We rent out industrial robots for arc welding, sealing and light handling. Customers work them hard, knock them about and send them back, and our present arms are too short for large frames and vehicle bodies.

We need a six-axis, long-reach industrial arm:

1. Payload 12 kg, with its centre of mass up to 60 mm ahead of the tool face and 60 mm off the tool axis.
2. Reach 3,123 mm from the vertical turning axis to the wrist centre, all round with no blind sector, and at least 2.5 m behind itself by swinging overhead.
3. The front 1.4 m must pass through an opening 220 mm square.
4. Speeds of at least 160°/s on the three main axes, then 350, 380 and 550°/s at the wrist, the last two also together. Wrist travel of at least ±180°, ±170° and ±300°.
5. Repeatability ±0.15 mm.
6. Mass under 600 kg. It must bolt to our floor plates: four M20 threads, 388 by 450 mm.
7. Tool face to ISO 9409-1-63-4-M6.
8. Our cabinets hold the drive electronics. They supply 200 V three-phase and exchange signals through two size 24 B connectors; mean draw is 2.5 kW.
9. Air in a 6 mm hose and 24 V tool signals must reach the rear of the forearm. No robot cable may hang outside, where it snags.
10. It must hold its position when power fails, and still know its joint positions when reconnected after transport.
11. Running into an end stop at full speed must leave it repairable on site. Any motor must be changeable with the arm on its floor plate.
12. IP54, 0 to 45 °C.

We expect to take 400 a year. The maker is a foundry with a machine shop. Its only large mill is a router, and hobbing is its only way of cutting gear teeth.

---

**Three metres of arm on one shoulder**

The reach fixes the skeleton. I put the shoulder axis J2 150 mm ahead of J1, make the upper arm 1,150 mm long and the forearm 1,800 mm, with its axis 290 mm above the elbow axis J3. That gives 150 + 1,150 + √(1,800² + 290²) = 3,123 mm. The 290 mm makes room for J3's reducer, whose flange has a radius of 117 mm, below the forearm's gear flange, which reaches about 137 mm below its own axis.

Stretched out level, I estimate the load on J2 as (105 × 0.5 + 52 × 1.15 + 30 × 2.2 + 3 × 3.0 + 12 × 3.1) × 9.81 = 2.2 kN m, for upper arm, elbow, forearm, head and payload in kg and m. A counterweight half a metre behind J2 would need 450 kg, which the mass limit rules out. A spring balancer would stand where the arm has to swing over backwards. So J2 carries everything itself: a 20 N m motor on the axis and a cycloidal reducer of 153:1 give 3,060 N m before losses, and I count on 2,600. At 180°/s the motor turns at 4,590 of its 5,000 rpm. Lifting the stretched arm at that speed takes 2.2 × 3.14 / 0.85 = 8 kW from a 6.3 kW motor, so top speed is for moves of about a second.

The upper arm stands to one side. Its inner face is 117 mm from the centre plane and the forearm's widest flange reaches 114 mm, so the forearm can swing past, if the drawings keep the castings' tolerances within that 3 mm. With J2 going 90° back, the wrist reaches 1,150 + 1,823 − 150 = 2,823 mm behind.

J3 has to hold about (30 × 1.05 + 3 × 1.85 + 12 × 1.98) × 9.81 = 600 N m. Its 6.4 N m motor through 155:1 gives 820 N m after losses. J1 lifts no weight and works only against inertia: the stretched arm holds 2.45 kJ at 180°/s, which is about 500 kg m², and 4,900 N m of peak torque brings it to speed in 0.3 s.

J1's main bearing has little to spare. With the arm stretched upright and driven backwards at J2's 7.0 kN m peak, about 3.9 kN of inertia acts 0.34 m above the bearing and 2 kN of weight acts at 0.15 m. Together that is 8.6 kN m against a rating of 8.82. With the forearm folded and no payload the inertia force grows to about 6.4 kN and the sum to 9.5 kN m, so the controller must hold J2 to 6.3 kN m there, which brings it down to 8.6. That leaves under 3% on estimated masses: both sums must be redone with the model's, and J2's peak cut further if they grow. J3's bearing is worse off. With the upper arm upright and the forearm level, over 3 kN m of J1's 4.9 pass through it, against a rating of 2.45, so J1 needs a torque limit in that pose. The stretched case pulls each rear floor bolt with about 11 kN, and over a corner with less than 20, or 80 MPa in an M20.

**Iron near the floor, aluminium beyond the elbow**

The base is cast iron; the turret and upper arm are ductile iron. An aluminium upper arm of equal stiffness would need walls about 2.4 times as thick as the 9 to 11 mm along most of it, and would save only a tenth of the weight. From the elbow on, stiffness comes from diameter, so A356 wins. The forearm tube is 113 mm outside and 98 mm inside. Over 1.5 m the payload bends that section by 118 × 1,500³ / (3 × 72,000 × 3.48 × 10⁶) = 0.5 mm. An 80 mm tube with the same wall would sag 1.6 mm.

At 400 a year, sand casting suits these bodies. It gives hollow sections with flanges, bolt pockets and clip bosses in one piece. It asks for draft, mostly 1 to 1.2°, and for 3 mm of machining stock on iron or 2 mm on aluminium. The turret and upper arm also get tapped holes that hold them on the router and are plugged afterwards. Flat lids are laser-cut sheet.

**A slim wrist that still has torque**

Wrist motors behind the elbow would need two concentric shafts down the forearm, where I want the cables. I put both 200 W motors in the front housing instead. They weigh 1.1 kg each and cost J3 2.2 × 9.81 × 1.58 = 34 N m.

The payload asks 118 N × 0.171 m = 20 N m of J4 and 7 N m of J6. J5 needs about 24 N m with the head's weight and its share of J6's drive. A plain 5:1 bevel pair after the 1.25:1 spur gears would then need almost 4 N m from a 0.64 N m motor. Hypoid sets solve this: 48:1 for J5, and 16:1 followed by a 2:1 bevel pair for J6. The drives give 44, 27 and 18 N m. The shop can only hob, so hypoid and bevel gears are bought; it makes the spur gears.

J6's train crosses J5, so its motor also turns when J5 does. At 380 and 550°/s together it needs 20 × (63.3 + 183.3) = 4,930 rpm, just inside 5,000. At their separate top speeds of 430 and 630°/s the sum would be 5,630 rpm, so the controller slows J6 to keep its motor within 5,000.

J4's gears decide much of the repeatability. A centre distance held to 0.1 mm would let backlash vary by 0.07 mm at a 54 mm pitch radius, or 0.23 mm at the load. So the gearhead sits in an eccentric bush with a throw of 1.5 mm, swung until the backlash is 0.02 to 0.03 mm and then clamped. That leaves under 0.1 mm at the load.

**Cables inside the arm**

J1 and J3 have hollow reducers with fixed sleeves, 58 and 40 mm in the bore. Their motors stand 121 and 102 mm off the axis and drive through spur gears. J2 stays solid: the harness leaves the turret through a tunnel, climbs a covered duct and enters the arm from its outer side, on the J2 axis. The J4 hub has a 32 mm bore. At J1 the wires lie loose in a sleeve over 1,010 mm between clips, to spread the ±180° twist. The harness is still a wearing part. The forearm has a harness of its own, which unplugs inside the elbow casing.

Four C cells in the base keep the encoders' turn counts. Spring-applied brakes hold the arm: 24 × 153 = 3,670 N m at J2 and 8 × 155 = 1,240 N m at J3, against 2,200 and 600 of static load. J4 to J6 hold 82, 39 and 26 N m against 20, 24 and 7.

**Running into the end**

A fixed stop on J1 would blind about 14°. Instead, a steel tongue under the turret pushes a post that slides 36 mm each way, so the axis passes 180° on both sides. At peak drive torque the tongue's root sees 19.2 kN × 27 mm / 3,240 mm³ = 160 MPa. In a full-speed crash it folds; I estimate that it absorbs 2.6 kJ. The arm brings 2.45 and the spinning J1 motor and gears about 0.4, so the tongue alone may not be enough. It must be made thicker, to absorb all 2.85 kJ with some to spare, and sit higher, because it clears the heads of the post's screws by only 2 mm. The post, its guide in the base, the lug, the bolts and the dowels then have to be worked out for the larger force. Two bolts and two dowels hold it for replacement. As it yields, the present tongue pushes the post with 15.88 × 35² / 4 × 355 / 27 = 64 kN, which can load each 12 mm dowel with about 60 kN, or 530 MPa in shear. Soft dowels would give way, so these are hardened.

J2 has rubber buffers 25 mm thick, struck at a radius of 240 mm. Stopping the arm's 2 kJ in them takes at least 2,000 × 0.24 / 0.025 = 19 kN m, over twice the rating of J1's bearing, so the main bearings must be checked after a fast overrun. Crush pieces about 0.15 m long must replace the rubber, with stop faces to suit. As the arm's weight adds up to 2.2 kN m, stopping it should take only about 5, which needs 2,000 × 0.24 / 5,000 = 0.1 m of crushing and costs J2 about 0.125 / 0.24 = 0.52 rad, or 30°, at each end. J3's buffers are only 10 mm thick, with no sacrificial piece. I estimate 100 kN on its lug and 120 MPa nominal, with local yielding in the fillets, so the lug must be checked for cracks after any fast overrun. A bolted crush piece on each side must take the blow, sized so that the lug doesn't yield and J3's main bearing, about 60 mm to the side of the blow, stays within its 2.45 kN m; this costs J3 some travel.

J4 to J6 have no end stops in the model; only the controller ends their travel. J4 needs a stop, or proof that its harness survives an overrun.

**Building and opening it**

The J1 reducer goes into the turret, which is lowered onto the base. J2, the upper arm, the duct and the elbow follow. The forearm is built and wired on a bench and bolted on whole. Then the main harness is laid, the J1 motor goes in, and the covers close. The J1 and J2 motors come out through the shoulder cover, J3 and J4 through the elbow boxes. The service instructions must have the arm propped or slung before the J2 or J3 motor is taken out, and the tool removed before J4's or a wrist motor, because the brake goes with it. The wrist motors come out once the wrist is unbolted, with the front cover off.

**Check against the brief**

The model below still lacks J1's thicker, higher tongue, the crush pieces of J2 and J3, and J4's stop or the proof that it needs none; these hold up its release.

1. Payload: met on calculated torque at every axis.
2. Reach: met all round, 3,123 mm. Behind, J2's crush pieces cut the 2,823 mm to about 1,150 × cos 30° + 1,823 − 150 = 2,670 mm, to be checked against the 2.5 m once their length is fixed.
3. Opening: met, the front 1.4 m fills about 171 by 143 mm.
4. Speed and travel: met for the bare tool face, 180°/s on the main axes, then 400, 430 and 630°/s singly; ±200°, ±190° and ±360°. J5 and J6 meet the required speeds together with little to spare. The travel is that of the bare tool face: near J5's ends, a tool longer than about 20 mm meets the flange that joins the wrist to the forearm. With such a tool J5 falls short of ±170°, so the buyer must be asked whether that will do; if not, the wrist must be lengthened.
5. Repeatability: to be tested.
6. Mass and floor: met, 540 kg on the 388 by 450 mm pattern.
7. Tool face: met, four M6 on a 63 mm circle, with an 80 mm rim, a 40 mm bore and a 6 mm pin hole.
8. Supply: voltage and connectors met; mean power to be tested.
9. Air, signals and inside cabling: met, with an air union and a 12-pin socket on the elbow, below the rear of the forearm; harness life to be tested.
10. Holding: met. Position memory: provided for; battery life to be tested.
11. End stops: not yet met, with J1's tongue, J3's lug and the main bearings the weak spots and J4 without a stop; to be tested once changed. Motor access: met.
12. IP54 and temperature: to be tested. Stiff covers have nitrile gaskets or O-rings, sheet lids have foam, and the shafts have lip seals.

design.py (build123d, millimetres) builds the pieces and their assembly, and ends with product, the parts list, where each made piece names the folder of its shop programs. Its other words: bodies: what moves as one, the first standing still; joins: how the copies of a body hold; joints: a tree, each at 0 in the pose drawn; stops: copies that meet at the end of a range; couples: gears, screws, belts and cables; order: each copy with the way it comes from, and how far; show: about six seconds of the product at work; stands: false if it is held, hung or bolted down; mounted: what a wall, door or bench holds; yearly: how many are made in a year; spec: the ratings, loads, sizes and flows of such a product; drives: what moves each axis; tools: tool points with their payload; harnesses: wires and cables with their ends, holds and runs, cut to length; tolerances: datums, sizes and fits that matter, by piece. Part 1 of 5:

FILE: design.py
"""Six-axis long-reach industrial arm: 12 kg payload, 3123 mm reach."""

from functools import cache
from math import acos, atan, cos, degrees, pi, radians, sin, sqrt, tan
from typing import NamedTuple

from build123d import *


# ---------------------------------------------------------------- axes and pose

J2_X, J2_Z = 150, 565
UPPER_ARM, ELBOW_OFFSET, FOREARM, WRIST = 1150, 290, 1800, 100
J2_POSE, FOREARM_PITCH = -25, 13

FLOOR = Location()
ARM = Pos(J2_X, 0, J2_Z) * Rot(0, J2_POSE, 0)  # origin on J2, z along the upper arm
ELBOW = ARM * Pos(0, 0, UPPER_ARM) * Rot(0, -J2_POSE - FOREARM_PITCH, 0)  # origin on J3, x along the forearm
ROLL = ELBOW * Pos(0, 0, ELBOW_OFFSET)  # x is the J4 axis
HAND = ROLL * Pos(FOREARM, 0, 0)  # origin at the wrist centre
J2_AT, J3_AT, J4_AT = (J2_X, J2_Z), (0, UPPER_ARM), (0, ELBOW_OFFSET)

STOCK, LIGHT_STOCK = 3, 2  # machining allowance on iron and on aluminium castings
DRAFT = 1.2
FOAM, PACKING, GASKET = 1.5, 1.2, 1  # closed-cell foam under sheet lids and solid rubber between machined rims, as cut; both as squeezed
THIN_SHEET, SHEET, THICK_SHEET = 1.9, 2.28, 3.04
SPIGOT_PLAY = 0.09
CUT = Mode.SUBTRACT

PITCH = {3: 0.5, 4: 0.7, 5: 0.8, 6: 1, 8: 1.25, 10: 1.5, 12: 1.75, 16: 2, 20: 2.5}
TAP_DRILL = {3: 2.5, 4: 3.3, 5: 4.2, 6: 5, 8: 6.8, 10: 8.5, 12: 10.2, 16: 14}
CLEAR = {3: 3.4, 4: 4.5, 5: 5.5, 6: 6.6, 8: 9, 10: 11, 12: 13.5, 16: 17.5, 20: 24}
CAP_HEAD = {3: (5.5, 2.5), 4: (7, 3), 5: (8.5, 4), 6: (10, 5), 8: (13, 6), 10: (16, 8), 12: (18, 10), 16: (24, 14), 20: (30, 17)}  # ISO 4762: across, key
BUTTON_HEAD = {3: (5.7, 1.65, 2), 4: (7.6, 2.2, 2.5), 5: (9.5, 2.75, 3), 6: (10.5, 3.3, 4), 8: (14, 4.4, 5)}  # ISO 7380: across, high, key


# ---------------------------------------------------------------- sketching and features

class Side(NamedTuple):
    """A family of parallel work planes. Points are (a, b) along u and v, levels run along w, and `out` is the way the faces look."""
    u: tuple
    v: tuple
    w: tuple
    out: int
    origin: tuple = (0, 0, 0)

    def at(self, level, point=(0, 0)):
        return Vector(self.origin) + Vector(self.u) * point[0] + Vector(self.v) * point[1] + Vector(self.w) * level

    @property
    def normal(self):
        return Vector(self.w) * self.out

    @property
    def back(self):
        return self._replace(out=-self.out)

    def on(self, level, point=(0, 0), toward=(1, 0)):
        """The place of a piece whose z looks out of this side and whose x points along `toward`."""
        return Plane(self.at(level, point), Vector(self.u) * toward[0] + Vector(self.v) * toward[1], self.normal).location


X, Y, Z = (1, 0, 0), (0, 1, 0), (0, 0, 1)
FRONT, LEFT, TOP = Side(Y, Z, X, 1), Side(X, Z, Y, 1), Side(X, Y, Z, 1)
REAR, RIGHT, UNDER = FRONT.back, LEFT.back, TOP.back


def polar(radius, angles, at=(0, 0)):
    return [(at[0] + radius * cos(radians(a)), at[1] + radius * sin(radians(a))) for a in angles]


def circle_of(count, across, start=0, at=(0, 0)):
    return polar(across / 2, [start + 360 * k / count for k in range(count)], at)


def grid(first, second):
    return [(a, b) for a in first for b in second]


def rect(a0, a1, b0, b1, r=0):
    return [(a0, b0, r), (a1, b0, r), (a1, b1, r), (a0, b1, r)]


def square(size, r=0, at=(0, 0)):
    return shifted(rect(-size / 2, size / 2, -size / 2, size / 2, r), at)


def octagon(size, corner, r=0):
    h, k = size / 2, size / 2 - corner
    return [(a, b, r) for a, b in ((h, -k), (h, k), (k, h), (-k, h), (-h, k), (-h, -k), (-k, -h), (k, -h))]


def shifted(points, by):
    return [(p[0] + by[0], p[1] + by[1], *p[2:]) for p in points]


def both_b(half):
    """An outline that is symmetric about b = 0."""
    return half + [(p[0], -p[1], *p[2:]) for p in reversed(half) if p[1]]


def both_a(half):
    """An outline that is symmetric about a = 0."""
    return half + [(-p[0], *p[1:]) for p in reversed(half) if p[0]]


def outline(side, level, corners, grow=0):
    """A closed wire through corners (a, b) or (a, b, radius), moved outward by `grow`."""
    points, w = [side.at(level, c) for c in corners], Vector(side.w)
    if sum(p.cross(q).dot(w) for p, q in zip(points, points[1:] + points[:1])) < 0:
        w = -w
    bends = []
    for k, p in enumerate(points):
        come, go = (p - points[k - 1]).normalized(), (points[(k + 1) % len(points)] - p).normalized()
        p += (come + go).cross(w) * (grow / (1 + come.dot(go)))
        r = corners[k][2] if len(corners[k]) > 2 else 0
        if r:
            r = max(r + (grow if come.cross(go).dot(w) > 0 else -grow), 0.5)
            half = acos(come.dot(go)) / 2
            bends.append((p - come * r * tan(half), p + (go - come).normalized() * r * (1 / cos(half) - 1), p + go * r * tan(half)))
        else:
            bends.append((p,))
    edges = []
    for bend, following in zip(bends, bends[1:] + bends[:1]):
        if len(bend) == 3:
            edges.append(Edge.make_three_point_arc(*bend))
        if (following[0] - bend[-1]).length > 1e-6:
            edges.append(Edge.make_line(bend[-1], following[0]))
    return Wire(edges)


def sketch(side, level, corners, grow=0):
    return Face(outline(side, level, corners, grow))


def pad(side, corners, start, end, draft=0, edge=0, grow=0, mode=Mode.ADD):
    """Extrudes an outline from one level to another, narrowing by `draft`, with the far edge rounded."""
    if draft:
        less = abs(end - start) * tan(radians(draft))
        solid = Solid.make_loft([outline(side, start, corners, grow), outline(side, end, corners, grow - less)], ruled=True)
    else:
        solid = Solid.extrude(sketch(side, start, corners, grow), Vector(side.w) * (end - start))
    if edge:
        far = [e for e in solid.edges() if abs((e @ 0.5 - side.at(end)).dot(Vector(side.w))) < 1e-4]
        solid = solid.fillet(edge, far)
    add(solid, mode=mode)


def blend(side, stations, mode=Mode.ADD):
    """Lofts through stations (level, outline) or (level, outline, grow)."""
    add(Solid.make_loft([outline(side, *station) for station in stations], ruled=True), mode=mode)


def turn(side, profile, at=(0, 0), mode=Mode.ADD):
    """Revolves a profile of (radius, level) corners about the axis through `at`."""
    centre, w = side.at(0, at), Vector(side.w)
    half = Side(side.u, side.w, tuple(Vector(side.u).cross(w)), 1, tuple(centre))
    revolve(sketch(half, 0, profile), Axis(centre, w), mode=mode)


def bosses(side, points, d, start, end, mode=Mode.ADD):
    add([Solid.make_cylinder(d / 2, abs(end - start), Plane(side.at(min(start, end), p), side.u, side.w)) for p in points], mode=mode)


def ring(bore, outside, start, end, edge=0):
    """The profile of a plain ring, with its outer edges chamfered."""
    r, s = bore / 2, outside / 2
    rim = [(s - edge, start), (s, start + edge), (s, end - edge), (s - edge, end)] if edge else [(s, start), (s, end)]
    return [(r, start), *rim, (r, end)]


class Seat(NamedTuple):
    """A round milled face or bore, `height` deep down to its floor at `level`; `boss` leaves a spigot standing."""
    name: str
    side: Side
    level: float
    d: float
    height: float
    points: list = [(0, 0)]
    boss: float = 0
    fit: bool = False
    mouth: float = None  # the level of the edge that has a lead-in chamfer

    def rooms(self):
        r, b, h = self.d / 2, self.boss / 2, self.height
        profile = [(b, 0), (r, 0), (r, h), (b, h)]
        if self.mouth is not None:
            m = abs(self.mouth - self.level)
            profile = [(b, 0), (r, 0), (r, h), (b - LEAD_IN, h), (b - LEAD_IN, m), (b, m - LEAD_IN)] if b else [(0, 0), (r, 0), (r, m - LEAD_IN), (r + LEAD_IN, m), (r + LEAD_IN, h), (0, h)]
        room = Solid.revolve(sketch(LEFT, 0, profile), 360, Axis.Z)
        return [self.side.on(self.level, p) * room for p in self.points]


class Flat(NamedTuple):
    """A milled face or pocket with its floor at `level`."""
    name: str
    side: Side
    level: float
    corners: list
    height: float

    def rooms(self):
        return [Solid.extrude(sketch(self.side, self.level, self.corners), self.side.normal * self.height)]


class Holes(NamedTuple):
    """Holes drilled from the face at `level`; `tap` is the thread's size and `thread` its depth."""
    name: str
    side: Side
    level: float
    points: list
    d: float
    depth: float
    tap: float = 0
    thread: float = 0
    ream: bool = False
    flat: bool = False
    pitch: float = 0  # of a fine thread
    bored: bool = False  # the thread is cut in a seat that is there already

    def rooms(self):
        r, t = self.d / 2, self.tap / 2
        mouth = [(t, 1.5), (t, -self.thread), (r, -self.thread)] if t else [(r, 1.5)]
        s = r - 0.25 if self.ream and self.d > 13 else r  # a large reamer leaves a ledge above the drill's cone
        ledge = [(r, 0.5 - self.depth), (s, 0.5 - self.depth)] if s < r else []
        tip = 0 if self.flat else r / tan(radians(59))
        room = Solid.revolve(sketch(LEFT, 0, [(0, 1.5), *mouth, *ledge, (s, -self.depth - tip * (1 - s / r)), (0, -self.depth - tip)]), 360, Axis.Z)
        return [self.side.on(self.level, p) * room for p in self.points]


LEAD_IN = 0.6


def tapped(name, side, level, points, size, thread):
    return Holes(name, side, level, points, TAP_DRILL[size], thread + 1.6 * PITCH[size], size, thread)


def clearance(name, side, level, points, size, depth):
    return Holes(name, side, level, points, CLEAR[size], depth)


def machine(cuts):
    for kinds in ((Seat, Flat), Holes):
        if rooms := [room for cut in cuts if isinstance(cut, kinds) for room in cut.rooms()]:
            add(rooms, mode=CUT)


def casting(skin, core, cuts=()):
    """The outer body, less its cored room, less what is machined away."""
    with BuildPart() as piece:
        add(skin)
        if core:
            add(core, mode=CUT)
        machine(cuts)
    return piece.part


def turned(profile, cuts=()):
    with BuildPart() as piece:
        turn(TOP, profile)
        machine(cuts)
    return piece.part


def plate(side, level, thickness, corners, holes=(), windows=()):
    """A flat piece that lies on the face at `level`; holes are (diameter, points)."""
    top = level + side.out * thickness
    with BuildPart() as piece:
        pad(side, corners, level, top)
        for d, points in holes:
            bosses(side, points, d, level, top, CUT)
        for window in windows:
            pad(side, window, level, top, mode=CUT)
    return piece.part


class Hatch(NamedTuple):
    """An opening that a lid or cover closes on a gasket; `stock` is faced off the rims where the cover is too stiff to follow a cast face."""
    side: Side
    level: float
    rim: list
    window: list
    points: list
    size: int
    thickness: float
    stock: float = 0

    def top(self, above=0):
        return self.level + self.side.out * (GASKET + self.thickness + above)

    @property
    def seat(self):
        return self.level + self.side.out * GASKET

    @property
    def cast_level(self):
        return self.level + self.side.out * self.stock

    @property
    def cast_seat(self):
        return self.seat - self.side.out * self.stock

    def facing(self, name, corners):
        return Flat(name, self.side, self.level, corners, self.stock + 1)

    def cover_stock(self):
        blend(self.side, [(self.seat, self.rim), (self.cast_seat, self.rim, -1.6 * self.stock)])

    def cover_facing(self, corners):
        return Flat("rim", self.side.back, self.seat, corners, self.stock + 1)

    def gasket(self, holes=()):
        return plate(self.side.back, self.seat, PACKING if self.stock else FOAM, self.rim, [(CLEAR[self.size], self.points), *holes], [self.window])

    def lid(self, holes=(), windows=()):
        return plate(self.side, self.seat, self.thickness, self.rim, [(CLEAR[self.size], self.points), *holes], windows)

    def threads(self, name, depth):
        return tapped(name, self.side, self.level, self.points, self.size, depth)

    def screw_holes(self):
        return clearance("rim screws", self.side.back, self.seat, self.points, self.size, self.thickness + 1)


GUIDE_FLANGE, GUIDE_SEAT = 8, 3.8


class Guide(NamedTuple):
    """An acetal bell mouth that keeps the harness off the castings. Three sunk screws hold its flange, which lies on z = 0; its tube is a loose fit, warm or cold."""
    bore: float
    tube: float
    length: float
    bell: float
    flange: float

    @property
    def screws(self):
        return circle_of(3, self.flange - 12)

    @property
    def profile(self):
        r, s, f = self.bore / 2, self.tube / 2, self.flange / 2
        neck = [(s, GUIDE_FLANGE - self.bell), (s + 5, 0)] if self.bell > GUIDE_FLANGE else [(s, 0)]
        return [(r, -self.length, s - r - 1), (s - 0.6, -self.length), (s, 0.6 - self.length), *neck, (f, 0), (f, GUIDE_FLANGE, 1.5), (r, GUIDE_FLANGE, self.bell)]

    @property
    def cuts(self):
        return [clearance("screws", TOP, GUIDE_FLANGE, self.screws, 4, GUIDE_FLANGE + 1), Holes("counterbores", TOP, GUIDE_FLANGE, self.screws, 8, GUIDE_FLANGE - GUIDE_SEAT, flat=True)]

    def seating(self, side, level, at=(0, 0)):
        return [Seat("cable guide seat", side, level, self.flange + 2, 4, [at]), tapped("cable guide screws", side, level, shifted(self.screws, at), 4, 8)]


class Key(NamedTuple):
    """A square parallel key to DIN 6885 A."""
    width: float
    length: float

    @property
    def outline(self):
        return rect(-self.width / 2, self.width / 2, -self.length / 2, self.length / 2, self.width / 2)

    def seat(self, side, floor, middle):
        return Flat("keyseat", side, side.out * floor, shifted(self.outline, (0, middle)), self.width - 1)


# ---------------------------------------------------------------- motors, reducers and gears

class Motor(NamedTuple):
    """An AC servo motor: flange face on z = 0, shaft along +z."""
    frame: float
    flange: float
    pilot: float
    pilot_length: float
    circle: float
    screw: int
    shaft: float
    shoulder: float
    tip: float
    key: float
    key_top: float
    end_screw: int
    stator: float
    brake: float
    encoder: float
    rotor: float

    def bolts(self, at=(0, 0)):
        return circle_of(4, self.circle, 45, at)

    @property
    def length(self):
        return self.stator + self.brake + self.encoder


# Motor sizes and keys to DIN 6885
MAIN_MOTOR = Motor(frame=142, flange=12, pilot=110, pilot_length=5, circle=165, screw=10, shaft=24, shoulder=7, tip=30.5, key=8, key_top=15, end_screw=10, stator=160, brake=45, encoder=35, rotor=84)
J3_MOTOR = Motor(frame=100, flange=10, pilot=80, pilot_length=4, circle=115, screw=8, shaft=19, shoulder=6, tip=34, key=6, key_top=12, end_screw=8, stator=130, brake=38, encoder=30, rotor=56)
J4_MOTOR = Motor(frame=60, flange=7, pilot=50, pilot_length=3, circle=70, screw=5, shaft=14, shoulder=4, tip=24, key=5, key_top=9, end_screw=5, stator=90, brake=30, encoder=24, rotor=33)
WRIST_MOTOR = Motor(frame=52, flange=6, pilot=36, pilot_length=3, circle=60, screw=4, shaft=8, shoulder=10, tip=23.5, key=2, key_top=4.8, end_screw=4, stator=78, brake=26, encoder=22, rotor=27)
END_WASHER = {4: (4.3, 12, 1), 5: (5.3, 15, 1.2), 6: (6.4, 18, 1.6), 8: (8.4, 24, 2), 10: (10.5, 30, 2.5)}  # ISO 7093: bore, outside, thickness


class Reducer(NamedTuple):
    """A two-stage cycloidal reducer: the carrier's output face on z = 0, the motor side up."""
    carrier: float
    bore: float
    plate: float
    height: float
    body: float
    flange: float
    flange_from: float
    flange_to: float
    pilot_to: float
    case_bolts: list
    case_screw: int
    carrier_bolts: list
    carrier_screw: int
    input: float
    case_seal: float
    carrier_seal: float
    drain: tuple  # the grease leaves through the carrier, having passed cranks, discs and bearings


# Reducer sizes
J1_REDUCER = Reducer(carrier=260, bore=65, plate=32, height=94, body=316, flange=368, flange_from=98, flange_to=116, pilot_to=116, case_bolts=circle_of(12, 336, 15), case_screw=12,
                     carrier_bolts=circle_of(8, 190, 22.5), carrier_screw=16, input=90, case_seal=310, carrier_seal=230, drain=(0, 104))
J2_REDUCER = Reducer(carrier=245, bore=44, plate=32, height=90, body=280, flange=322, flange_from=76, flange_to=106, pilot_to=111, case_bolts=circle_of(16, 300, 11.25), case_screw=12,
                     carrier_bolts=polar(98, (9, 27, 45, 135, 153, 171, 207, 225, 243, 297, 315, 333)), carrier_screw=16, input=40, case_seal=280, carrier_seal=226, drain=polar(98, [351])[0])
J3_REDUCER = Reducer(carrier=170, bore=45, plate=22, height=62, body=194, flange=234, flange_from=16, flange_to=54, pilot_to=72, case_bolts=circle_of(12, 216, 7), case_screw=8,
                     carrier_bolts=circle_of(9, 124, 90), carrier_screw=12, input=66, case_seal=194, carrier_seal=150, drain=polar(62, [190])[0])
CARRIER_PILOT, PILOT_PLAY, RING_GRIP = 4, 0.12, 0.03  # a pilot's depth and play; the interference of a bearing's tight ring
CORD, GROOVE_WIDTH, GROOVE_DEPTH = 2, 2.8, 1.6  # O-rings on faces
DRAIN, DRAIN_SEAL = 6, 8  # a grease way and the O-ring round it
SHIM = 1  # a setting shim's nominal thickness; each is ground to what its unit measures
NIP = 0.25  # the gap under a cap that clamps a bearing's ring


def gland(side, level, bore):
    """The counterbore for an O-ring that lies round a spigot."""
    return Seat("O-ring seat", side, level - side.out * GROOVE_DEPTH, bore + 2 * GROOVE_WIDTH, 2)


class Gear(NamedTuple):
    """A spur gear: its turned blank as (radius, z) corners, and the levels between which it has teeth."""
    module: float
    teeth: int
    start: float
    end: float
    profile: list
    bore: float
    key: tuple = ()
    cuts: list = []
    backlash: float = 0.06  # taken off each tooth, as a share of the module


def pinion(module, teeth, shaft, key, key_top, start, seat, end, recess=0):
    """A gear keyed to a shaft from its shoulder at `start`; the end washer bears at `seat`, sunk in a recess."""
    r, tip = shaft / 2, module * (teeth + 2) / 2
    inside = [(recess / 2, end), (recess / 2, seat), (r, seat)] if recess else [(r, end)]
    return Gear(module, teeth, start, end, [(r, start + 0.5), (r + 0.5, start), (tip, start), (tip, end), *inside], shaft, (key, key_top + 0.2))


def spur_gear(gear):
    m, z = gear.module, gear.teeth
    pitch, angle = m * z / 2, radians(20)
    base, root, tip = pitch * cos(angle), pitch - 1.25 * m, pitch + 1.1 * m

    def flank(r, hand):
        roll = acos(min(base / r, 1))
        tooth = (pi / 2 - gear.backlash) / z + tan(angle) - angle - tan(roll) + roll
        return polar(r, [degrees(pi / z + hand * (pi / z - tooth))])[0]

    foot = max(base, root)
    with BuildPart() as piece:
        turn(TOP, gear.profile)
        with BuildSketch(mode=Mode.PRIVATE) as gap:
            with BuildLine():
                for hand in (1, -1):
                    ThreePointArc(flank(foot, hand), flank(pitch, hand), flank(tip, hand))
                    if foot > root:
                        Line(flank(root, hand), flank(foot, hand))
                for r in (root, tip):
                    Line(flank(r, 1), flank(r, -1))
            make_face()
        with BuildSketch(Plane.XY.offset(gear.start)):
            with PolarLocations(0, z):
                add(gap.sketch)
        extrude(amount=gear.end - gear.start, dir=Z, mode=CUT)
        if gear.key:
            width, top = gear.key
            pad(TOP, rect(0, top, -width / 2, width / 2), min(z for _, z in gear.profile), gear.end, mode=CUT)
        machine(gear.cuts)
    return piece.part


# ---------------------------------------------------------------- base

BASE_REAR, BASE_FRONT, BASE_HALF = -316, 219, 250
FOOT, RELIEF, DECK, LEDGE, HUMP, BASE_TOP = 25, 6, 160, 131, 193, 178
BASE_CEILING = 134
FLOOR_BOLTS = grid((-193, 195), (-225, 225))
J1_LEVEL = BASE_TOP - CARRIER_PILOT
SIDE_HATCH = Hatch(RIGHT, -BASE_HALF, rect(-84, 66, 8, 152, 4), rect(-52, 34, 30, 120, 12), grid((-70, 52), (20, 140)), 8, THICK_SHEET)
REAR_HATCH = Hatch(REAR, BASE_REAR, rect(-225, 225, 8, 126, 4), rect(-168, 168, 24, 110, 10), grid((-213, -71, 71, 213), (16, 118)), 6, 4.76, LIGHT_STOCK)
BOTTOM_HATCH = Hatch(UNDER, RELIEF + 3, rect(-292, 172, -178, 178, 20), rect(-268, 148, -154, 154, 30), grid((-250, -60, 130), (-167, 167)) + grid((-281, 161), (0,)), 5, THIN_SHEET)
SLIDER_X, SLIDER_THICK, SLIDER_LEVEL, SLIDER_FOOT, SLIDER_HALF = -271, 31.75, 152, 39.5, 112
SLIDER_SCREWS, SLIDER_TRAVEL, SLIDER_SET, POST_HALF = grid((SLIDER_X,), (-65, 65)), 36, 33, 16
GUIDE_HALF, GUIDE_END = 16.3, SLIDER_HALF + SLIDER_TRAVEL  # the guide's end walls take the blow; the trailing screw holds the foot down, with 16 kN at most
BASE_CLIP, BASE_CLIP_LEVEL, BASE_EARTH, BASE_EARTH_LEVEL = (-150, 34), 92, (-215, 125), BASE_CEILING - 4
J1_OUTLET, J1_OUTLET_LEVEL = (0, 147), 198
J1_GUIDE_LEVEL = BASE_CEILING + 2
J1_GUIDE = Guide(bore=52, tube=57.5, length=52, bell=20, flange=116)


@cache
def base_skin():
    with BuildPart() as skin:
        pad(TOP, both_b([(BASE_REAR, 250, 8), (200, 250, 6), (223, 229, 6), (223, 166, 0), (BASE_FRONT, 162, 0)]), RELIEF, FOOT)
        for x0, x1 in ((-262, -140), (142, 214)):
            for hand in (1, -1):
                pad(TOP, [(x0, hand * 184, 6), (x1, hand * 184, 6), (x1, hand * 246, 26 if x1 > 0 else 6), (x0, hand * 246, 6)], RELIEF, -STOCK, DRAFT)
        pad(TOP, both_b([(-170, 196, 5), (-122, 196, 8), (-122, 249, 8), (94, 249, 8), (94, 196, 6), (164, 196, 8), (168, 163, 6), (BASE_FRONT - 0.5, 162, 8)]), 20, DECK, 1, 3)
        for hand in (1, -1):
            pad(TOP, rect(80, 153, hand * 170, hand * 249.5, 7), 20, LEDGE, 1, 3)
            pad(TOP, rect(BASE_REAR + 0.5, -232, hand * 170, hand * 249.5, 7), 20, LEDGE + 2, 1, 3)
            pad(LEFT, rect(-310, -266, 12, 126, 5), hand * 240, hand * 254, DRAFT, 2)
            pad(TOP, rect(-272, -218, hand * 150, hand * 186, 6), HUMP - 6, HUMP + 6, 5, 2)
        hump = [(BASE_REAR, 10, 0), (-140, 10, 0), (-140, DECK - 6, 0), (-170, HUMP, 6), (-283, HUMP, 6), (BASE_REAR, LEDGE, 3)]
        blend(LEFT, [(-205, hump, -4), (-201.5, hump), (201.5, hump), (205, hump, -4)])
        pad(RIGHT, SIDE_HATCH.rim, -240, SIDE_HATCH.level)
        pad(REAR, REAR_HATCH.rim, -300, REAR_HATCH.cast_level)
        turn(TOP, [(0, 155), (195, 155), (186, 162), (166, 166, 10), (161, BASE_TOP + STOCK), (127, BASE_TOP + STOCK), (124, J1_LEVEL + 2.4), (76, J1_LEVEL + 2.4), (72, J1_LEVEL - 2), (0, J1_LEVEL - 2)])
        pad(TOP, rect(-4, 56, -206, -178, 5), 150, HUMP, 4, 2)  # zero mark block
        pad(TOP, rect(-306, -270, -166, 166, 12), LEDGE, HUMP - 1, 1, 3)  # rear wall of the stop guide
        pad(LEFT, [(-66, 180), (-36, 122, 44), (36, 122, 44), (66, 180)], J1_OUTLET_LEVEL, BASE_HALF + 5, mode=CUT)  # scoop at the grease outlet
    return skin.part


@cache
def base_core():
    with BuildPart() as core:
        pad(TOP, rect(-300, 202, -180, 180, 50), 20, BASE_CEILING, DRAFT, 10)
        pad(TOP, BOTTOM_HATCH.window, -25, 30, DRAFT)
        turn(TOP, [(0, BASE_CEILING - 4), (46, BASE_CEILING - 4), (33, BASE_CEILING + 12, 10), (31, BASE_TOP + 16), (0, BASE_TOP + 16)])
        pad(RIGHT, SIDE_HATCH.window, -270, -160, DRAFT)
        pad(REAR, REAR_HATCH.window, BASE_REAR - 20, -250)
        for hand in (1, -1):
            pad(TOP, rect(150, 230, hand * 144, hand * 200, 14), 140, 19, DRAFT, mode=CUT)
        pad(TOP, square(26, 8, BASE_CLIP), 140, BASE_CLIP_LEVEL, 3, mode=CUT)
        pad(TOP, square(24, 8, BASE_EARTH), 140, BASE_EARTH_LEVEL - STOCK, 3, mode=CUT)
        pad(TOP, rect(-320, -248, -200, 200, 8), 140, 122, 3, 5, mode=CUT)  # rib under the stop guide
    return core.part


BASE_CUTS = [
    *[Flat("foot", UNDER, 0, rect(x0, x1, hand * 172, hand * 258, 9), 4) for x0, x1 in ((-274, -128), (130, 226)) for hand in (1, -1)],
    Flat("bottom plate seat", UNDER, BOTTOM_HATCH.level, rect(-294, 174, -180, 180, 20), 10),
    Seat("carrier bolt seats", UNDER, BASE_CEILING + 2, 30, 4, J1_REDUCER.carrier_bolts),
    *J1_GUIDE.seating(UNDER, J1_GUIDE_LEVEL),
    Seat("earth face", UNDER, BASE_EARTH_LEVEL, 30, 4, [BASE_EARTH]),  # masked from the paint
    REAR_HATCH.facing("connector plate face", rect(-235, 235, -2, 136, 9)),
    Seat("carrier pilot", TOP, J1_LEVEL, J1_REDUCER.carrier, 8, fit=True, mouth=BASE_TOP),
    Seat("boss face", TOP, BASE_TOP, 346, 17),
    Flat("stop guide", TOP, SLIDER_LEVEL, rect(SLIDER_X - GUIDE_HALF, SLIDER_X + GUIDE_HALF, 2 - GUIDE_END, GUIDE_END - 2, 9), 43),
    *[Flat("end of the stop guide", TOP, SLIDER_LEVEL, rect(SLIDER_X - 24, SLIDER_X + 24, hand * (GUIDE_END - 18), hand * GUIDE_END, 7.5), 43) for hand in (1, -1)],
    clearance("floor bolts", TOP, FOOT, FLOOR_BOLTS, 20, 28),
    clearance("carrier bolts", TOP, J1_LEVEL, J1_REDUCER.carrier_bolts, 16, 40),
    tapped("eyebolts", TOP, LEDGE, grid((124,), (-223, 223)), 16, 26),
    tapped("eyebolts", TOP, LEDGE + 2, grid((-268,), (-225, 225)), 16, 26),
    tapped("fork pocket screws", RIGHT, -254, grid((-290,), (48, 108)), 12, 18),
    tapped("fork pocket screws", LEFT, 254, grid((-290,), (48, 108)), 12, 18),
    tapped("stop screws", TOP, SLIDER_LEVEL, SLIDER_SCREWS, 8, 15.5),
    SIDE_HATCH.threads("side plate", 15),
    REAR_HATCH.threads("connector plate", 11),
    BOTTOM_HATCH.threads("bottom plate", 13),
    tapped("cable clip", UNDER, BASE_CLIP_LEVEL, [BASE_CLIP], 6, 12),
    tapped("earth", UNDER, BASE_EARTH_LEVEL, [BASE_EARTH], 6, 14),
    Holes("J1 grease way", TOP, J1_LEVEL, [J1_REDUCER.drain], DRAIN, J1_LEVEL - J1_OUTLET[1]),
    Holes("J1 grease outlet", LEFT, J1_OUTLET_LEVEL, [J1_OUTLET], 14.5, 96, tap=16, thread=13, pitch=1.5),
]


def make_base():
    return casting(base_skin(), base_core(), BASE_CUTS)


# The connector plate's fittings
POWER_INLET, SIGNAL_INLET, AIR_INLET, BATTERY_AT, EARTH_AT = (25, 44), (25, 90), (140, 80), (-112, 67), (140, 42)
INLET_WINDOW, INLET_SCREWS = rect(-56.5, 56.5, -17.5, 17.5, 3), grid((-65, 65), (-16, 16))  # for a bulkhead housing of size 24 B
BATTERY_WINDOW, BATTERY_SCREWS = square(66, 6), grid((-42, 42), (-26, 26))
CELLS, BATTERY_LID_SCREWS = grid((-14.5, 14.5), (-14.5, 14.5)), grid((-41, 41), (0,))
BATTERY_HATCH = Hatch(TOP, 11, rect(-48, 48, -33, 33, 16), square(56, 13), BATTERY_LID_SCREWS, 4, 3)


def connector_blank():
    return REAR_HATCH.lid([(14.2, [AIR_INLET])], [shifted(INLET_WINDOW, POWER_INLET), shifted(INLET_WINDOW, SIGNAL_INLET), shifted(BATTERY_WINDOW, BATTERY_AT)])


PLATE_SCREWS = shifted(INLET_SCREWS, POWER_INLET) + shifted(INLET_SCREWS, SIGNAL_INLET) + shifted(BATTERY_SCREWS, BATTERY_AT)
CONNECTOR_CUTS = [tapped("fittings", REAR, REAR_HATCH.top(), PLATE_SCREWS, 4, 6.5),
                  tapped("earth", REAR, REAR_HATCH.top(), [EARTH_AT], 6, 7)]  # a patch round it is masked from the paint


def make_connector_plate():
    return casting(connector_blank(), None, CONNECTOR_CUTS)


SLIDER_TOP, POST_ROOT, TORCH_STOCK = SLIDER_LEVEL + SLIDER_FOOT, 4, 2
SLIDER_SIDES = SLIDER_X - 30, SLIDER_X + 30
SLIDER_CUTS = [
    Flat("sole", UNDER, SLIDER_LEVEL, rect(*SLIDER_SIDES, -GUIDE_END, GUIDE_END, 9), TORCH_STOCK + 1),
    *[Flat("end", UNDER, SLIDER_TOP + TORCH_STOCK + 0.5, rect(*SLIDER_SIDES, hand * SLIDER_HALF, hand * GUIDE_END, 9), SLIDER_FOOT + 4) for hand in (1, -1)],
    *[Flat("top of the foot", TOP, SLIDER_TOP, rect(*SLIDER_SIDES, hand * (POST_HALF + POST_ROOT + 0.3), hand * GUIDE_END, 9), TORCH_STOCK + 1) for hand in (1, -1)],
    *[Flat("slot", side, SLIDER_LEVEL + SLIDER_FOOT / 2 - side.out * 0.25, rect(x - 5.3, x + 5.3, y - SLIDER_TRAVEL - 6, y + SLIDER_TRAVEL + 6, 5.3), SLIDER_FOOT / 2 + 1) for side in (UNDER, TOP) for x, y in SLIDER_SCREWS],
]


def slider_blank():
    reach, top, toe = SLIDER_HALF + TORCH_STOCK, SLIDER_TOP + TORCH_STOCK, POST_HALF + POST_ROOT + 3
    half = [(reach, SLIDER_LEVEL - TORCH_STOCK), (reach, top), (toe + 5, top), (toe, SLIDER_TOP, POST_ROOT), (POST_HALF, SLIDER_TOP, POST_ROOT), (POST_HALF, 250, 3)]
    return plate(FRONT, SLIDER_X - SLIDER_THICK / 2, SLIDER_THICK, both_a(half))


def make_stop_slider():
    return casting(slider_blank(), None, SLIDER_CUTS)


# ---------------------------------------------------------------- turret

RIM_LEAN = 33.5
RIM = Side(X, (0, tan(radians(RIM_LEAN)), 1), (0, -cos(radians(RIM_LEAN)), sin(radians(RIM_LEAN))), 1, (0, -461, 0))  # points are (x, z)
TUB = [(274, 679, 6), (20, 679, 10), (-257, 574, 8), (-257, 403, 8), (-199, 341, 8), (192, 341, 8), (274, 455, 8)]
TUB_MOUTH = [(242, 647, 8), (-24, 647, 10), (-78, 626, 10), (-92, 602, 10), (-224, 552, 8), (-224, 422, 8), (-180, 376, 8), (174, 376, 8), (242, 467, 8)]  # notched for the J1 motor
SHOULDER_SCREWS = grid((24, 103, 182, 261), (666,)) + grid((261,), (597, 528, 459)) + [(223, 407)] + grid((-191, -97, -3, 91, 185), (355,)) + grid((-244,), (408, 486, 564)) + [(-110, 616)]
SHOULDER_HATCH = Hatch(RIM, 0, TUB, TUB_MOUTH, SHOULDER_SCREWS, 6, 5, LIGHT_STOCK)
J1_CASE_LEVEL = J1_LEVEL + J1_REDUCER.flange_to
SKIRT_LEVEL, DISC_TOP = 260, 320
DISC_PLUGS = polar(160, (32, 60))
J1_MOTOR_AT, J1_MOTOR_LEVEL = (0, -121), 335  # the pinion's well stays 5 inside the reducer's O-ring
J1_BEARING, J1_BEARING_LEVEL, J1_SEAL_LEVEL = (80, 100, 10), 314, 325
FLANGE_NEAR, FLANGE_FAR, J2_MOTOR_LEVEL = -8, 18, -12
J2_LEVEL = FLANGE_FAR + J2_REDUCER.flange_to
TUNNEL, TUNNEL_BORE, DUCT_LEVEL = rect(-78, 54, 316, 420, 22), rect(-46, 30, 338, 406, 24), 228
TUNNEL_MOUTH = rect(-54, 29, 340, 410, 24)  # flared where the harness turns in
DUCT_BOLTS = grid((-62, 42), (350, 390))
TURRET_CLIPS, TURRET_CLIP_LEVEL = [(-33, 452), (-112, 440)], -3  # for the whole harness above J1, and for its branch to the arm
# Holes that hold the casting on the mill and are plugged afterwards
TURRET_JIG_HOLES = [tapped("wall jig holes", LEFT, FLANGE_FAR - 1, grid((-215, -180, -145), (440, 540)) + grid((-42,), (490, 540)), 8, 14.5),
                    tapped("floor jig holes", UNDER, 341, grid((-172, 172), (-134, -180)) + grid((-130, 130), (-172, -197)), 8, 14.5)]
J1_GREASE, J1_GREASE_LEVEL, J2_GREASE = (-20, 322), -216, (J2_X, J2_Z + 124)
BRIDGE_LEVEL, BRIDGE_SCREWS = 344, grid((-47, 47), (-41,))
STOP_REAR, STOP_FRONT, TONGUE_LEVEL, STOP_SHOULDER = 188, 230, 217, 235  # the lug that carries the J1 stop tongue
TONGUE_BOLTS, STOP_PLUG = grid((213,), (-57, 57)), (0, 262)
TONGUE_DOWELS = grid((204,), (-32, 32))  # they take the shear off the bolts

J2_RANGE, OVERRUN = (-90, 135), 2
STOP_FACE, BACK_STOP_FACE, BUFFER_AT, BUFFER = -17, -48, (240, 58), (52, 25)  # the arm's two stop faces lie 17 and 48 behind J2


def strike(angle, out):
    """The planes parallel to the arm's stop faces when J2 stands at `angle`; points are (radius, y)."""
    swing = radians(angle - J2_POSE)
    return Side((sin(swing), 0, cos(swing)), Y, (-cos(swing), 0, sin(swing)), out, (J2_X, 0, J2_Z))


BUFFER_SIDE, BUFFER_LEVEL = strike(J2_RANGE[1] + OVERRUN, 1), -STOP_FACE - BUFFER[1]
BACK_BUFFER_SIDE, BACK_BUFFER_LEVEL = strike(J2_RANGE[0] - OVERRUN / 4, -1), -BACK_STOP_FACE + BUFFER[1]


@cache
def turret_skin():
    with BuildPart() as skin:
        pad(RIGHT, TUB, -260, FLANGE_FAR - 1, edge=4)
        pad(RIM, square(1400, at=(0, 500)), SHOULDER_HATCH.cast_level, 400, mode=CUT)
        turn(TOP, [(0, SKIRT_LEVEL), (200, SKIRT_LEVEL, 3), (200, 282, 4), (195, 285), (195, 300, 3), (188, 304), (184, DISC_TOP, 6), (0, DISC_TOP)])
        pad(TOP, [(-150, 10, 10), (-160, -70, 60), (-70, -162, 60), (70, -162, 60), (164, -70, 60), (176, 10, 10)], 310, 350, -6)
        pad(TOP, rect(-78, 78, -213, -100, 16), 345, 311, 2, 4)
        bosses(RIGHT, [J1_GREASE], 26, -200, J1_GREASE_LEVEL)
        turn(LEFT, [(0, FLANGE_NEAR), (172, FLANGE_NEAR, 4), (172, FLANGE_FAR - 2), (165, FLANGE_FAR - 2), (164, FLANGE_FAR + STOCK), (0, FLANGE_FAR + STOCK)], J2_AT)
        pad(LEFT, [(100, 292, 3), (206, 292, 4), (306, 494, 4), (100, 494, 3)], FLANGE_FAR - 2.5, FLANGE_NEAR - 4, DRAFT, 2)  # front strut
        blend(TOP, [(296, rect(150, 188, -46, 72, 10)), (322, rect(150, 188, -40, 62, 10)), (384, rect(154, 236, -11, 15, 6))])
        bosses(RIGHT, polar(157, (67.5, 112.5), J2_AT), 27, 0, FLANGE_NEAR - 4)
        for hand in (1, -1):  # pads round the two front equipment holes
            pad(RIGHT, shifted([(120, hand * 42, 3), (164, hand * 42, 3), (149, hand * 80, 3), (120, hand * 80, 3)], J2_AT), 0, FLANGE_NEAR - 4)
        bosses(RIGHT, [J2_GREASE], 22, 0, FLANGE_NEAR - 4)
        pad(LEFT, TUNNEL, 0, DUCT_LEVEL + STOCK)
        pad(TOP, rect(STOP_REAR - 2, STOP_FRONT - 2, -45, 45, 6), 225, 310, edge=5)
        pad(TOP, both_b([(160, 112, 4), (200, 64, 12), (202, 45.5, 10), (216, 44, 2)]), SKIRT_LEVEL + 1, 304.5)  # the lug's root spreads into the skirt
        pad(FRONT, both_a([(44, 238), (46, SKIRT_LEVEL - 1, 14), (63, SKIRT_LEVEL + 2), (63, SKIRT_LEVEL + 6)]), STOP_REAR - 1.5, 199.5)
        pad(TOP, rect(STOP_REAR - 0.5, STOP_FRONT, -74, 74, 6), TONGUE_LEVEL - STOCK, STOP_SHOULDER, edge=2)
        pad(TOP, [(154, -114, 3), (163, -123, 3), (199, -58, 3), (186, -52, 3)], 264, 251)  # zero mark lug
        bosses(BUFFER_SIDE, [BUFFER_AT], 58, BUFFER_LEVEL - 55, BUFFER_LEVEL)
        bosses(BACK_BUFFER_SIDE, [BUFFER_AT], 56, BACK_BUFFER_LEVEL, BACK_BUFFER_LEVEL + 30)
        pad(LEFT, [(-116, 588, 3), (-92, 580, 3), (-62, 408, 3), (-77, 404, 3)], FLANGE_FAR - 4, 72, edge=2)  # strut from the rear buffer to the tunnel
        pad(TOP, rect(150, 236, 24, 84, 8), 311, 297, 3, 2)
    return skin.part


@cache
def turret_core():
    with BuildPart() as core:
        pad(RIGHT, TUB, -260, 5, grow=-12)
        pad(RIM, square(1400, at=(0, 500)), -16, 400, mode=CUT)
        pad(RIM, TUB_MOUTH, -17, 20)
        pad(TOP, square(148, 10, J1_MOTOR_AT), J1_MOTOR_LEVEL + STOCK, 420)
        pad(TOP, rect(-62, 62, -56, -12, 4), BRIDGE_LEVEL, 360)
        for hand in (1, -1):
            pad(TOP, [(hand * x, y, 8) for x, y in ((58, 2), (58, -38), (84, -44), (84, -118), (138, -66), (138, 2))], 360, 326, DRAFT)
        turn(LEFT, ring(0, 340, FLANGE_NEAR, 10), J2_AT, CUT)
        pad(RIGHT, square(144, 12, J2_AT), 0, J2_MOTOR_LEVEL - STOCK, mode=CUT)
        for at in TURRET_CLIPS:
            pad(RIGHT, square(24, 6, at), 10, TURRET_CLIP_LEVEL, mode=CUT)
        bosses(LEFT, [J2_AT], MAIN_MOTOR.pilot - 2 * STOCK, -30, 40)
        turn(LEFT, ring(0, 262, 11, 40), J2_AT)
        pad(LEFT, TUNNEL_BORE, -44, DUCT_LEVEL + 25)
        blend(LEFT, [(-14, TUNNEL_MOUTH), (5.5, TUNNEL_MOUTH), (13, TUNNEL_BORE, -1)])
        turn(TOP, [(0, 235), (181, 235), (181, J1_CASE_LEVEL - STOCK), (154, J1_CASE_LEVEL - STOCK), (151, J1_CASE_LEVEL + 2), (117, J1_CASE_LEVEL + 2), (116, 312, 3), (36, 312), (36, 372), (0, 372)])
        bosses(TOP, [J1_MOTOR_AT], 58, 280, 345)
    return core.part


TURRET_CUTS = [
    *TURRET_JIG_HOLES,
    Seat("J1 case seat", UNDER, J1_CASE_LEVEL, J1_REDUCER.flange, 42, fit=True),
    Seat("J1 bearing seat", UNDER, J1_BEARING_LEVEL + J1_BEARING[2], J1_BEARING[1], 14, fit=True, mouth=312),  # H7: the outer ring slides in
    Seat("inner ring relief", UNDER, J1_SEAL_LEVEL, 90, 2),
    Seat("J1 seal seat", UNDER, J1_SEAL_LEVEL + 8, 80, 10, fit=True, mouth=J1_SEAL_LEVEL),
    Seat("datum bore", UNDER, 355, 75, 23, fit=True),
    Flat("J1 motor face", TOP, J1_MOTOR_LEVEL, square(145, 12, J1_MOTOR_AT), 4),
    Seat("J1 motor pilot", TOP, J1_MOTOR_LEVEL - 6, MAIN_MOTOR.pilot, 7, [J1_MOTOR_AT], fit=True),
    Seat("J2 case face", LEFT, FLANGE_FAR, 336, 4, [J2_AT]),
    Seat("J2 case pilot", LEFT, FLANGE_FAR - 6, J2_REDUCER.body, 7, [J2_AT], fit=True, mouth=FLANGE_FAR),
    Seat("J2 motor pilot", LEFT, J2_MOTOR_LEVEL - 1, MAIN_MOTOR.pilot, 25, [J2_AT], fit=True),
    Flat("duct face", LEFT, DUCT_LEVEL, rect(-90, 66, 304, 432, 9), 4),
    Flat("J2 motor face", RIGHT, J2_MOTOR_LEVEL, square(148, 9, J2_AT), 4),
    Flat("stop tongue face", UNDER, TONGUE_LEVEL, rect(STOP_REAR - 10, STOP_FRONT + 10, -84, 84, 9), 4),
    SHOULDER_HATCH.facing("cover face", [(280, 680, 9), (18, 680, 9), (-263, 578, 9), (-263, 398, 9), (-202, 334, 9), (196, 334, 9), (280, 450, 9)]),
    tapped("J1 case bolts", UNDER, J1_CASE_LEVEL, J1_REDUCER.case_bolts, 12, 20),
    tapped("J1 motor screws", TOP, J1_MOTOR_LEVEL, MAIN_MOTOR.bolts(J1_MOTOR_AT), 10, 15.5),
    tapped("J2 case bolts", LEFT, FLANGE_FAR, shifted(J2_REDUCER.case_bolts, J2_AT), 12, 34),
    tapped("J2 motor screws", RIGHT, J2_MOTOR_LEVEL, MAIN_MOTOR.bolts(J2_AT), 10, 15.5),
    tapped("equipment holes", RIGHT, FLANGE_NEAR - 4, polar(157, (67.5, 112.5, 21, -21), J2_AT), 10, 15),
    tapped("J1 grease port", RIGHT, J1_GREASE_LEVEL, [J1_GREASE], 10, 15)._replace(depth=81),
    tapped("equipment holes", TOP, DISC_TOP, DISC_PLUGS, 8, 13),
    tapped("cable bridge", TOP, BRIDGE_LEVEL, BRIDGE_SCREWS, 5, 10),
    tapped("J2 grease port", RIGHT, FLANGE_NEAR - 4, [J2_GREASE], 8, 12)._replace(depth=25),
    tapped("duct bolts", LEFT, DUCT_LEVEL, DUCT_BOLTS, 6, 13),
    clearance("tongue bolts", UNDER, TONGUE_LEVEL, TONGUE_BOLTS, 12, 19),
    Holes("tongue dowels", UNDER, TONGUE_LEVEL, TONGUE_DOWELS, 12, 18, ream=True),
    tapped("switch dog hole", FRONT, STOP_FRONT - 2, [STOP_PLUG], 10, 15),
    tapped("buffer", BUFFER_SIDE, BUFFER_LEVEL, [BUFFER_AT], 10, 20),
    tapped("rear buffer", BACK_BUFFER_SIDE, BACK_BUFFER_LEVEL, [BUFFER_AT], 10, 20),
    tapped("cable clip", RIGHT, TURRET_CLIP_LEVEL, TURRET_CLIPS, 6, 12),
    SHOULDER_HATCH.threads("cover screws", 12),
]


def make_turret():
    return casting(turret_skin(), turret_core(), TURRET_CUTS)


COVER_WALL = 4.5

# The shoulder cover's facets, each by three of its corners
COVER_FACETS = [
    ((27, -284, 650), (247, -30, 655), (27, -30, 655)),
    ((27, -284, 650), (27, -30, 655), (-229, -214, 583)),
    ((27, -40, 655), (-229, -208, 583), (-229, -95, 555)),
    ((27, -284, 651), (209, -284, 651), (27, -284, 392)),
    ((27, -284, 651), (27, -284, 392), (-229, -208, 440)),
    ((209, -284, 651), (247, -246, 651), (209, -284, 467)),
    ((247, -246, 651), (251, -30, 651), (247, -246, 523)),
    ((209, -284, 467), (247, -246, 523), (247, -160, 466)),
    ((209, -284, 467), (177, -284, 392), (176, -220, 373)),
    ((247, -160, 466), (176, -220, 373), (209, -284, 440)),
    ((177, -284, 392), (27, -284, 392), (176, -220, 371)),
    ((-229, -208, 583), (-232, -70, 583), (-229, -208, 440)),
    ((-229, -208, 436), (-229, -186, 419), (-182, -220, 371)),
]


def cover_hull(inset):
    middle = Vector(0, -150, 520)
    with BuildPart() as hull:
        pad(TOP, rect(-260, 280, -300, 40), 330, 680)
        for corners in COVER_FACETS:
            a, b, c = map(Vector, corners)
            inward = (b - a).cross(c - a).normalized()
            inward *= 1 if inward.dot(middle - a) > 0 else -1
            split(bisect_by=Plane(a + inward * inset, z_dir=inward))
        split(bisect_by=Plane(RIM.at(-15 if inset else GASKET + 1), z_dir=RIM.normal))
    return hull.part


@cache
def shoulder_cover_skin():
    with BuildPart() as skin:
        add(cover_hull(0))
        pad(RIM, TUB, SHOULDER_HATCH.seat, SHOULDER_HATCH.top(), 3, 1.5)
        SHOULDER_HATCH.cover_stock()
    return skin.part


SHOULDER_COVER_CUTS = [SHOULDER_HATCH.cover_facing(rect(-270, 287, 328, 692, 9)), SHOULDER_HATCH.screw_holes()]


def make_shoulder_cover():
    return casting(shoulder_cover_skin(), cover_hull(COVER_WALL), SHOULDER_COVER_CUTS)


TONGUE_THICK, NOSE_ROOT, NOSE_TIP = 15.88, (228, 17.5), (284, 14)
TONGUE_CUTS = [tapped("lug bolts", TOP, TONGUE_LEVEL, TONGUE_BOLTS, 12, 20), Holes("dowels", TOP, TONGUE_LEVEL, TONGUE_DOWELS, 12.1, 18, ream=True)]


def tongue_blank():
    return plate(UNDER, TONGUE_LEVEL, TONGUE_THICK, both_b([(170, 40, 10), (STOP_REAR, 74, 6), (NOSE_ROOT[0], 74, 6), (*NOSE_ROOT, 6), (*NOSE_TIP, 4)]))


def make_stop_tongue():
    return casting(tongue_blank(), None, TONGUE_CUTS)


# The cable duct on the far side
DUCT = [(-86, 310, 24), (56, 310, 24), (90, 392, 40), (214, 512, 30), (214, 628, 58), (84, 628, 50), (-86, 428, 24)]
DUCT_ROOM = [(-72, 324, 12), (47, 324, 12), (78, 400, 54), (200, 518, 18), (200, 614, 44), (90, 614, 36), (-72, 423, 12)]
DUCT_FLOOR = DUCT_LEVEL + 6
DUCT_HATCH = Hatch(LEFT, 306, DUCT, DUCT_ROOM, [(-66, 317), (40, 317), (118, 429), (207, 545), (135, 621), (4, 523), (-79, 412)], 5, THIN_SHEET)
DUCT_CLIP, DUCT_CLIP_LEVEL, DUCT_WAY = (64, 418), 264, 51
J2_GUIDE = Guide(bore=54, tube=67.5, length=31, bell=7, flange=90)


@cache
def duct_skin():
    with BuildPart() as skin:
        pad(LEFT, DUCT, DUCT_HATCH.level + LIGHT_STOCK, DUCT_LEVEL - LIGHT_STOCK, DRAFT)
    return skin.part


@cache
def duct_core():
    with BuildPart() as core:
        pad(LEFT, DUCT_ROOM, DUCT_HATCH.level + 15, DUCT_FLOOR, DRAFT, 3)
        pad(LEFT, TUNNEL_BORE, DUCT_FLOOR + 2, DUCT_LEVEL - 8, 3)
        turn(LEFT, [(0, DUCT_FLOOR - 2), (54, DUCT_FLOOR - 2), (52, DUCT_FLOOR + LIGHT_STOCK), (0, DUCT_FLOOR + LIGHT_STOCK)], J2_AT, CUT)
        turn(LEFT, [(0, DUCT_LEVEL - 8), (30, DUCT_LEVEL - 8), (32, DUCT_FLOOR + 4), (0, DUCT_FLOOR + 4)], J2_AT)
        pad(LEFT, square(22, 8, DUCT_CLIP), DUCT_FLOOR - 2, DUCT_CLIP_LEVEL, 3, mode=CUT)
    return core.part


DUCT_CUTS = [
    Flat("lid face", LEFT, DUCT_HATCH.level, rect(-100, 228, 296, 642, 9), 3),
    Flat("back face", RIGHT, DUCT_LEVEL, rect(-100, 228, 296, 642, 9), 3),
    *J2_GUIDE.seating(LEFT, DUCT_FLOOR, J2_AT),
    Seat("cable guide bore", RIGHT, DUCT_FLOOR + 3, J2_GUIDE.tube + 0.5, 10, [J2_AT]),
    clearance("turret bolts", RIGHT, DUCT_LEVEL, DUCT_BOLTS, 6, 7),
    DUCT_HATCH.threads("lid screws", 11),
    tapped("cable clip", LEFT, DUCT_CLIP_LEVEL, [DUCT_CLIP], 6, 11.5),
]


def make_cable_duct():
    return casting(duct_skin(), duct_core(), DUCT_CUTS)


# ---------------------------------------------------------------- upper arm

ARM_INNER, ARM_PARTING, ARM_OUTER, ARM_WALL = 117, 150, 217, 9
J3_LEVEL = 112
ARM_OUTLINE = [(160, 10, 16), (146, 62, 60), (102, 172, 200), (87, 330, 600), (87, 985, 200), (114, 1110, 100), (114, UPPER_ARM + 114, 112),
               (-114, UPPER_ARM + 114, 112), (-114, 1110, 100), (-95, 1010, 200), (-85, 430, 400), (-103, 308, 200), (-139, 205, 200), (-142, 80, 60), (-162, 10, 16)]
ARM_ROOM = [(93, 166, 16), (78, 330, 600), (78, 985, 200), (98, 1100, 100), (98, UPPER_ARM + 98, 96), (-98, UPPER_ARM + 98, 96), (-98, 1100, 100), (-86, 1010, 200), (-76, 430, 400), (-94, 306, 200), (-130, 190, 16)]
J2_WEB, J3_WEB = 152, 134
J3_GUIDE = Guide(bore=36, tube=39.6, length=34, bell=16, flange=90)
LOWER_HATCH = Hatch(LEFT, ARM_OUTER, rect(-64, 64, 168, 352, 10), rect(-46, 46, 186, 334, 14), grid((-55, 55), (177, 260)) + grid(range(-55, 56, 22), (343,)), 5, THIN_SHEET)
UPPER_HATCH = Hatch(LEFT, ARM_OUTER, both_a([(76, 990, 10), (102, 1112, 60), (102, UPPER_ARM + 102, 100)]), both_a([(60, 1008, 14), (84, 1116, 50), (84, UPPER_ARM + 84, 82)]),
                    grid((-68, 68), (1000,)) + grid((-87, 87), (1085,)) + polar(94, (10, 62, 118, 170), J3_AT), 5, THIN_SHEET)
ARM_CLIP, ARM_CLIP_LEVEL = (27, 316), 150  # above it the harness is free to twist with J3
ARM_EARTH, ARM_EARTH_LEVEL = (-32, 318), 140
J3_OUTLET = tapped("J3 grease outlet", REAR, -113, [(J3_LEVEL + 12, UPPER_ARM + J3_REDUCER.drain[1])], 8, 12)._replace(depth=54)
J3_RANGE = (-72, 182)
LUG_ANGLES, LUG_RADII, LUG_TILTS = (30, 49), (176, 173), (0, 26)  # the striking faces of the elbow's two buffers about J3, and their tilt from radial
LUG_Y, SMALL_BUFFER = 137, (40, 10)
J3_STOPS = LUG_ANGLES[0] + J3_RANGE[0] - OVERRUN, LUG_ANGLES[1] + J3_RANGE[1] + OVERRUN
ARM_JIG_HOLES = tapped("jig holes", RIGHT, ARM_INNER, [(-20, 226), (-52, 1036)], 8, 11.5)  # they hold the casting on the mill, and are plugged flush


def upright(a, b):
    """A point of the arm that lies a forward of J2 and b above it as posed."""
    lean = radians(J2_POSE)
    return a * cos(lean) - b * sin(lean), a * sin(lean) + b * cos(lean)


@cache
def arm_skin():
    with BuildPart() as skin:
        pad(LEFT, ARM_OUTLINE, ARM_PARTING, ARM_OUTER, DRAFT, 9)
        pad(LEFT, ARM_OUTLINE, ARM_PARTING, ARM_INNER, DRAFT, 12)
        pad(FRONT, [(166, -10), (166, 55, 80), (ARM_OUTER + 6, 176), (ARM_OUTER + 6, -10)], -200, 200, mode=CUT)
        with BuildPart():  # shoulder hub, with a skirt over the upper part of the reducer
            turn(LEFT, [(0, 36), (170, 36, 2), (172, ARM_PARTING), (171, 168, 12), (0, 168)])
            pad(FRONT, [(20, -76), (50, -84, 10), (84, -104, 10), (180, -70), (180, -200), (20, -200)], -200, 200, mode=CUT)
            turn(LEFT, [(0, 82), (157, 82, 3), (158, ARM_PARTING), (157, 159, 7), (0, 159)])
        blend(LEFT, [(60, [(-120, 100, 8), (122, 100, 8), (62, 160, 12), (-50, 160, 12)]), (ARM_INNER + 8, [(-134, 100, 8), (124, 100, 8), (70, 262, 12), (-88, 180, 12)])])
        turn(LEFT, [(0, J2_WEB + STOCK), (120, J2_WEB + STOCK, 5), (128, 230), (0, 230)], mode=CUT)
        pad(LEFT, [(-53, -53, 52), (53, -53, 52), (53, 190, 10), (-53, 190, 10)], ARM_PARTING, ARM_OUTER - 0.5, DRAFT, 5)  # cable channel
        turn(LEFT, [(0, 200), (50, 200), (49, DUCT_LEVEL - 3), (0, DUCT_LEVEL - 3)])
        stop = lambda back: [(*upright(STOP_FACE, 160), 4), (*upright(STOP_FACE, 287), 4), (*upright(back, 283), 4), (*upright(-42, 160), 4)]
        blend(LEFT, [(44, stop(-52)), (ARM_PARTING, stop(-136), 2), (ARM_PARTING + 10, stop(-136), -2)])
        pad(LEFT, [(*upright(a, b), 5) for a, b in ((BACK_STOP_FACE, 203), (BACK_STOP_FACE, 300), (-130, 300), (-130, 203))], 43, 92, DRAFT, mode=CUT)  # rear stop face
        pad(LEFT, [(*upright(a, b), 3) for a, b in ((-44, 168), (14, 168), (14, 198), (-44, 198))], ARM_INNER + 4, 24, DRAFT, 2)  # zero mark tab
        turn(LEFT, [(0, J3_LEVEL - CARRIER_PILOT - STOCK), (111, J3_LEVEL - CARRIER_PILOT - STOCK), (113, ARM_INNER + 16), (0, ARM_INNER + 16)], J3_AT)
        for angle, radius, tilt, hand in zip(J3_STOPS, LUG_RADII, LUG_TILTS, (1, -1)):  # the shoulders that the elbow's buffers strike
            root, tip, crest = (polar(along, [angle + tilt], *polar(radius, [angle], J3_AT))[0] for along in (-61, 24, -40))
            shoulder = [(*root, 4), (*tip, 4), (hand * 78, 890, 4), (hand * 60, 900, 4)]
            blend(LEFT, [(ARM_INNER + 0.5, shoulder, -0.7), (ARM_PARTING, shoulder), (ARM_PARTING + 8, shoulder, -0.2), (205, [(*root, 4), (*crest, 4), *shoulder[2:]], -2)])
        blend(LEFT, [(104, [(80, 1018, 3), (104, 1026, 3), (92, 1002, 3)]), (ARM_INNER + 1, [(56, 1024, 3), (120, 1028, 3), (96, 944, 3)])])
        for end in (ARM_PARTING - 14, ARM_PARTING + 8):  # lug on the hub's rim
            pad(LEFT, square(26, 8, polar(158, [-35])[0]), ARM_PARTING, end, 4)
    return skin.part


@cache
def arm_core():
    with BuildPart() as core:
        pad(LEFT, ARM_ROOM, ARM_PARTING, ARM_OUTER - ARM_WALL - 2, DRAFT, 6)
        pad(LEFT, ARM_ROOM, ARM_PARTING, ARM_INNER + ARM_WALL, DRAFT, 6)
        turn(LEFT, ring(0, 200, 110, J3_WEB + STOCK), J3_AT, CUT)
        pad(LEFT, [(-126, 200, 8), (-130, 100, 8), (-96, 100, 8), (-50, 130, 30), (50, 130, 30), (96, 100, 8), (120, 100, 8), (84, 200, 8)], 131, 178)
        pad(LEFT, square(24, 8, ARM_CLIP), 120, ARM_CLIP_LEVEL, 3, mode=CUT)
        pad(LEFT, square(20, 8, ARM_EARTH), 120, ARM_EARTH_LEVEL + STOCK, 3, mode=CUT)
        pad(LEFT, [(-44, -44, 43), (44, -44, 43), (44, 200, 8), (-44, 200, 8)], ARM_OUTER - 8, J2_WEB - 4, DRAFT)
        pad(LEFT, rect(-38, 38, 120, 183, 4), 124, J2_WEB - 5, mode=CUT)  # a ramp leads the harness off the hub
        pad(FRONT, [(156, 50), (J2_WEB - 3.5, 70), (J2_WEB - 5, 112, 80), (130, 186), (156, 186)], -40, 40)
        bosses(LEFT, [(0, 0)], 82, 190, 250)
        for hatch in (LOWER_HATCH, UPPER_HATCH):
            pad(LEFT, hatch.window, 195, 240, 0.5)
        turn(LEFT, [(0, 10), (164, 10), (164, 66), (146, 76), (144, J2_LEVEL - CARRIER_PILOT, 2), (80, J2_LEVEL - CARRIER_PILOT), (72, J2_LEVEL + 10, 4), (0, J2_LEVEL + 10)])
        turn(LEFT, [(0, 90), (22, 90), (22, 120), (33, 142), (0, 142)], J3_AT)
    return core.part
